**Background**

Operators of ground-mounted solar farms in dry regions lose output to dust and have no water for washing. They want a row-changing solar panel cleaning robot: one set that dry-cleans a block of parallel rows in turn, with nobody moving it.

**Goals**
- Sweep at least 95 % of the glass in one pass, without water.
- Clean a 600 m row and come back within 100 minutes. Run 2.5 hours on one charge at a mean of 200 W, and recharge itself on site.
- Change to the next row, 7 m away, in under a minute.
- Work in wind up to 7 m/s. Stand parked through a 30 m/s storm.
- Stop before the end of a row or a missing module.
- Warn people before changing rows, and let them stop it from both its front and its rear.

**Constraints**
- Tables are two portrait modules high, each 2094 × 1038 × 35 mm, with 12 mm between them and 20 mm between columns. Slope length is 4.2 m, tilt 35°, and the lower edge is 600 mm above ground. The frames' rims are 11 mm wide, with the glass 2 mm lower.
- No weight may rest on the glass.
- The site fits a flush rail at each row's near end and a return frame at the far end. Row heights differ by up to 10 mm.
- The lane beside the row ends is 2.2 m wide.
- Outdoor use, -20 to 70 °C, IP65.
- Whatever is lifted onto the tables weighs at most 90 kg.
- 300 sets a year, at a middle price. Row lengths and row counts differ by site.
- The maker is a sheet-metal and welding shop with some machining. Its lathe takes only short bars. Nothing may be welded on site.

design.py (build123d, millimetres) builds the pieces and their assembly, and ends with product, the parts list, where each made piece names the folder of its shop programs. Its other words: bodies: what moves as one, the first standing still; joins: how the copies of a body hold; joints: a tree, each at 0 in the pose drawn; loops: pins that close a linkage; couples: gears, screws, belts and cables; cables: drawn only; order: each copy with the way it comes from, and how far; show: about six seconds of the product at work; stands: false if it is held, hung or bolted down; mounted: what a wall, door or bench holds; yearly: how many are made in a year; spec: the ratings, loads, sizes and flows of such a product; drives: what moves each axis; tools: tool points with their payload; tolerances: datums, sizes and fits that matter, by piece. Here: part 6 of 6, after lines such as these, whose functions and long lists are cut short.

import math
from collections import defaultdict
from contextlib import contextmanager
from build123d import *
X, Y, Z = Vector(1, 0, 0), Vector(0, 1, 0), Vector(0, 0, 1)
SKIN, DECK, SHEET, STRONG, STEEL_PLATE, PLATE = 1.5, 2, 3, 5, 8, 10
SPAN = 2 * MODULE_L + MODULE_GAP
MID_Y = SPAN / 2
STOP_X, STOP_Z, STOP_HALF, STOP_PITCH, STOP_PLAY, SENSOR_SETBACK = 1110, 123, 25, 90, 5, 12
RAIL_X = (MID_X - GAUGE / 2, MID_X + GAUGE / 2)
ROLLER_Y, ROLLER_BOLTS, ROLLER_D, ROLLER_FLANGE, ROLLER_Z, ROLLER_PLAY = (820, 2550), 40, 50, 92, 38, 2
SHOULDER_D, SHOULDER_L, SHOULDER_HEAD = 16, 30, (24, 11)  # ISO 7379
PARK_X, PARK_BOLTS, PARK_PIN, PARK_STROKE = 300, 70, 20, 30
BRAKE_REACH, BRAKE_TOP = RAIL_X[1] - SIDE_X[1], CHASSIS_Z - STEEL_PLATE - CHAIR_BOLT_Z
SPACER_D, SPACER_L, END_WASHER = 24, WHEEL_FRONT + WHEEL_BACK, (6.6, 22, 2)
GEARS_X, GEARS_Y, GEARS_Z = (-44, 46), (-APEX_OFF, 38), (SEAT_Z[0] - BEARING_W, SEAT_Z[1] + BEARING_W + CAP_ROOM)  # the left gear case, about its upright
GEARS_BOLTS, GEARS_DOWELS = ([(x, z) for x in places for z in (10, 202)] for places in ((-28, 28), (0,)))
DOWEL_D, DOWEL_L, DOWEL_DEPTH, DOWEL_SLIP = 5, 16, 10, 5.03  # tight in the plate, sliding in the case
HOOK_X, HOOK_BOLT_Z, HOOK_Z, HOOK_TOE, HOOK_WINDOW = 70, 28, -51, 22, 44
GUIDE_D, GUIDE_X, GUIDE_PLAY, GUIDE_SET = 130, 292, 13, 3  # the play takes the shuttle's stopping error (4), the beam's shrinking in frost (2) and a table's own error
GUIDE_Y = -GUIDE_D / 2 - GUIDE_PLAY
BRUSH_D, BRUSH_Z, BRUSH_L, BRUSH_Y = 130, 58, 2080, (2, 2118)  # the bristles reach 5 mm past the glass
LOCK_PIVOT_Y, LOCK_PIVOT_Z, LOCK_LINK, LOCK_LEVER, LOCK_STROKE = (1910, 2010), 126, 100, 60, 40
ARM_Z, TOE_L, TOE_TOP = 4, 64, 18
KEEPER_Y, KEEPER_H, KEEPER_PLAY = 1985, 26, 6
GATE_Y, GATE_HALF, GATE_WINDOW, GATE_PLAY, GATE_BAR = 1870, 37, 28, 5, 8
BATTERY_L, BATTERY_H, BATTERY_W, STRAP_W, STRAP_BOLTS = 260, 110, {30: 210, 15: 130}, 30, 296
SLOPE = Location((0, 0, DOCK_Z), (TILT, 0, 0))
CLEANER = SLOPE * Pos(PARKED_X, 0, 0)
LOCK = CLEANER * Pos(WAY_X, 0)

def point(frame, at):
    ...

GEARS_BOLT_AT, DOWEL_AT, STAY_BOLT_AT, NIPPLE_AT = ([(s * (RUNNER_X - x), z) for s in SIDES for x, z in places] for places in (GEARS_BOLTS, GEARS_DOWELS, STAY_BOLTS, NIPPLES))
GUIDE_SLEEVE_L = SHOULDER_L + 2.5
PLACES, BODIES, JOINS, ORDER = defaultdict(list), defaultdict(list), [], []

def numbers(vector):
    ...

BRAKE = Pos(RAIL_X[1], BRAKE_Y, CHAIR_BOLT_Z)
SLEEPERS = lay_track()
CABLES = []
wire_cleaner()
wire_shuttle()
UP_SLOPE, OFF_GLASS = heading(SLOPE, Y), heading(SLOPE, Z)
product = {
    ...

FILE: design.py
    "tools": [{"on": "Brush stub-1", "at": numbers(point(CLEANER, (0, MID_Y, BRUSH_Z))), "payload_kg": 0}],
    "tolerances": {
        "Upper end plate": {"general": "ISO 2768-mK", "features": [{"at": [x, y, PLATE / 2], "size": "H7", "position": 0.05} for x, y in DOWEL_AT]},
        **{f"{side} gear case": {"general": "ISO 2768-fK", "features": [{"at": [x, GEARS_Y[0] + DOWEL_DEPTH / 2, z], "size": "H7", "position": 0.05} for x, z in GEARS_DOWELS]}
           for side in ("Left", "Right")},
        "Bearing spacer": {"general": "ISO 2768-fK", "datums": [[SPACER_D / 2 - 1, 0, 0]], "features": [{"at": [SPACER_D / 2 - 1, 0, SPACER_L], "place": 0.03}]},
    },
    # Rails, in each machine:
    #   BATTERY 25.6 V, 30 A: battery (30 Ah in the cleaner, 15 Ah in the shuttle) -> fuse 30 A; the solar charger feeds it behind the fuse with up to 7 A.
    #     Below 5 C the pack's own board sends that current to its 40 W heating film first, which warms it from -20 C in at most an hour and a quarter of sun.
    #   CONTROL 25.6 V, 3 A: fuse -> isolator -> control fuse 5 A -> controller board, which makes 3.3 V, 0.2 A for itself and feeds radio, sensors and beacon.
    #   DRIVES 25.6 V, 30 A: isolator -> contactor -> motor drivers. The board switches the contactor's coil through the stop buttons.
    # Cleaner: travel motor (8 A, 16 A peak) and brush motor (6 A, 12 A peak) each have a driver and a hybrid cable for phases and Hall encoder;
    #   the wind lock (1.2 A) hangs on the board's reversing relays, which the stop button feeds too. Five sensors go to the board's inputs:
    #   the M18 one sees the steel of the dock and of the return frame; four drop sensors see the frames at the lower and the upper edge, 84 mm ahead of the wheels,
    #   and the cleaner stops and backs off when either leading one loses them (no dock at the row's end, a module out). Current over the rated also stops it (a snag).
    # Shuttle: its motor (10 A, 20 A peak), Hall encoder and brake have a driver and a hybrid cable. The driver's brake output also lifts the rail brake (1.2 A),
    #   which otherwise holds 2.7 kN anywhere on the track, against 1.9 kN in a storm. The parking lock (1 A) hangs on the board's reversing relays.
    #   A limit sensor for each way goes to the driver, and stops it 35 mm before the buffers; the front one is the home from which the rows are counted.
    #   Two station sensors, both on only within 3 mm of a station, the dock sensor and the anemometer go to the board's inputs. The tyres grip to 12 m/s of wind:
    #   the shuttle sets out only under 8 m/s, and stops on its rail brake in a gust over 10. Both stop boxes and both contact edges lie in series in the stop loop;
    #   once it has opened, the board moves nothing until the isolator has been turned off and on,
    #   and the board's warning output works the sounder beacon (0.1 A) from 5 s before each move to its end.
    # Board, radio and drivers share an RS-485 cable; the cleaner's two panels lie in series (20 V, 8 A) and the shuttle's in parallel (18 V, 8 A), below the battery's volts.
    "cables": CABLES,
    "order": ORDER,

    "show": [  # the brush keeps one sense, in which its spiral carries the dust down the slope
        {"move": {"wind lock": LOCK_STROKE}, "seconds": 0.5},
        {"move": {"travel": -2600, "brush": 2160}, "seconds": 2.2},
        {"move": {"travel": 0, "brush": 4320}, "seconds": 2},
        {"move": {"wind lock": 0, "parking lock": PARK_STROKE}, "seconds": 0.5},
        {"move": {"shuttle": 3600}, "seconds": 2},
    ],
    "stands": False,
    "mounted": [*SLEEPERS, "Array table-1"],
    "spec": {"grams": 387000, "volts": 25.6, "watts": 200, "run_hours": 2.5, "ip": 65, "celsius": [-20, 70], "use": "outdoor",
             "hot": {f"Battery {ah} Ah-1": 40 for ah in BATTERY_W},  # the heating films' thermostats
             "loads": [
                 {"on": "Lock arm-1", "newtons": 700, "way": numbers(X), "at": numbers(point(LOCK, (0, KEEPER_Y, KEEPER_H / 2)))},
                 *({"on": piece, "newtons": 850, "way": numbers(OFF_GLASS * s), "at": numbers(point(LOCK, (0, GATE_Y, z)))}
                   for piece, s, z in (("Lock arm-1", -1, TOE_TOP), ("Keeper gate-1", 1, TOE_TOP + GATE_PLAY))),
                 {"on": "Guide roller-4", "newtons": 1100, "way": numbers(-Z), "at": [RAIL_X[1] + 3, ROLLER_Y[1], ROLLER_Z + 8]},
                 *({"on": f"Hook-{k}", "newtons": 570, "way": numbers(-OFF_GLASS), "at": numbers(point(CLEANER, (0, y, HOOK_Z)))} for k, y in ((1, 0), (2, SPAN))),
                 {"on": "Brake arm-1", "newtons": 1900, "way": numbers(Y), "at": numbers(point(BRAKE, (0, 0, BRAKE_TOP)))},
                 {"on": "Guide sleeve-2", "newtons": 2600, "way": numbers(-UP_SLOPE), "at": numbers(point(CLEANER, (GUIDE_X, GUIDE_Y, SHOULDER_L / 2 - GUIDE_SLEEVE_L)))},
                 {"on": "Stop plate-1", "newtons": 750, "way": numbers(X), "at": numbers(point(SLOPE, (STOP_X, MID_Y - STOP_PITCH / 2, STOP_Z)))},
             ]},
}
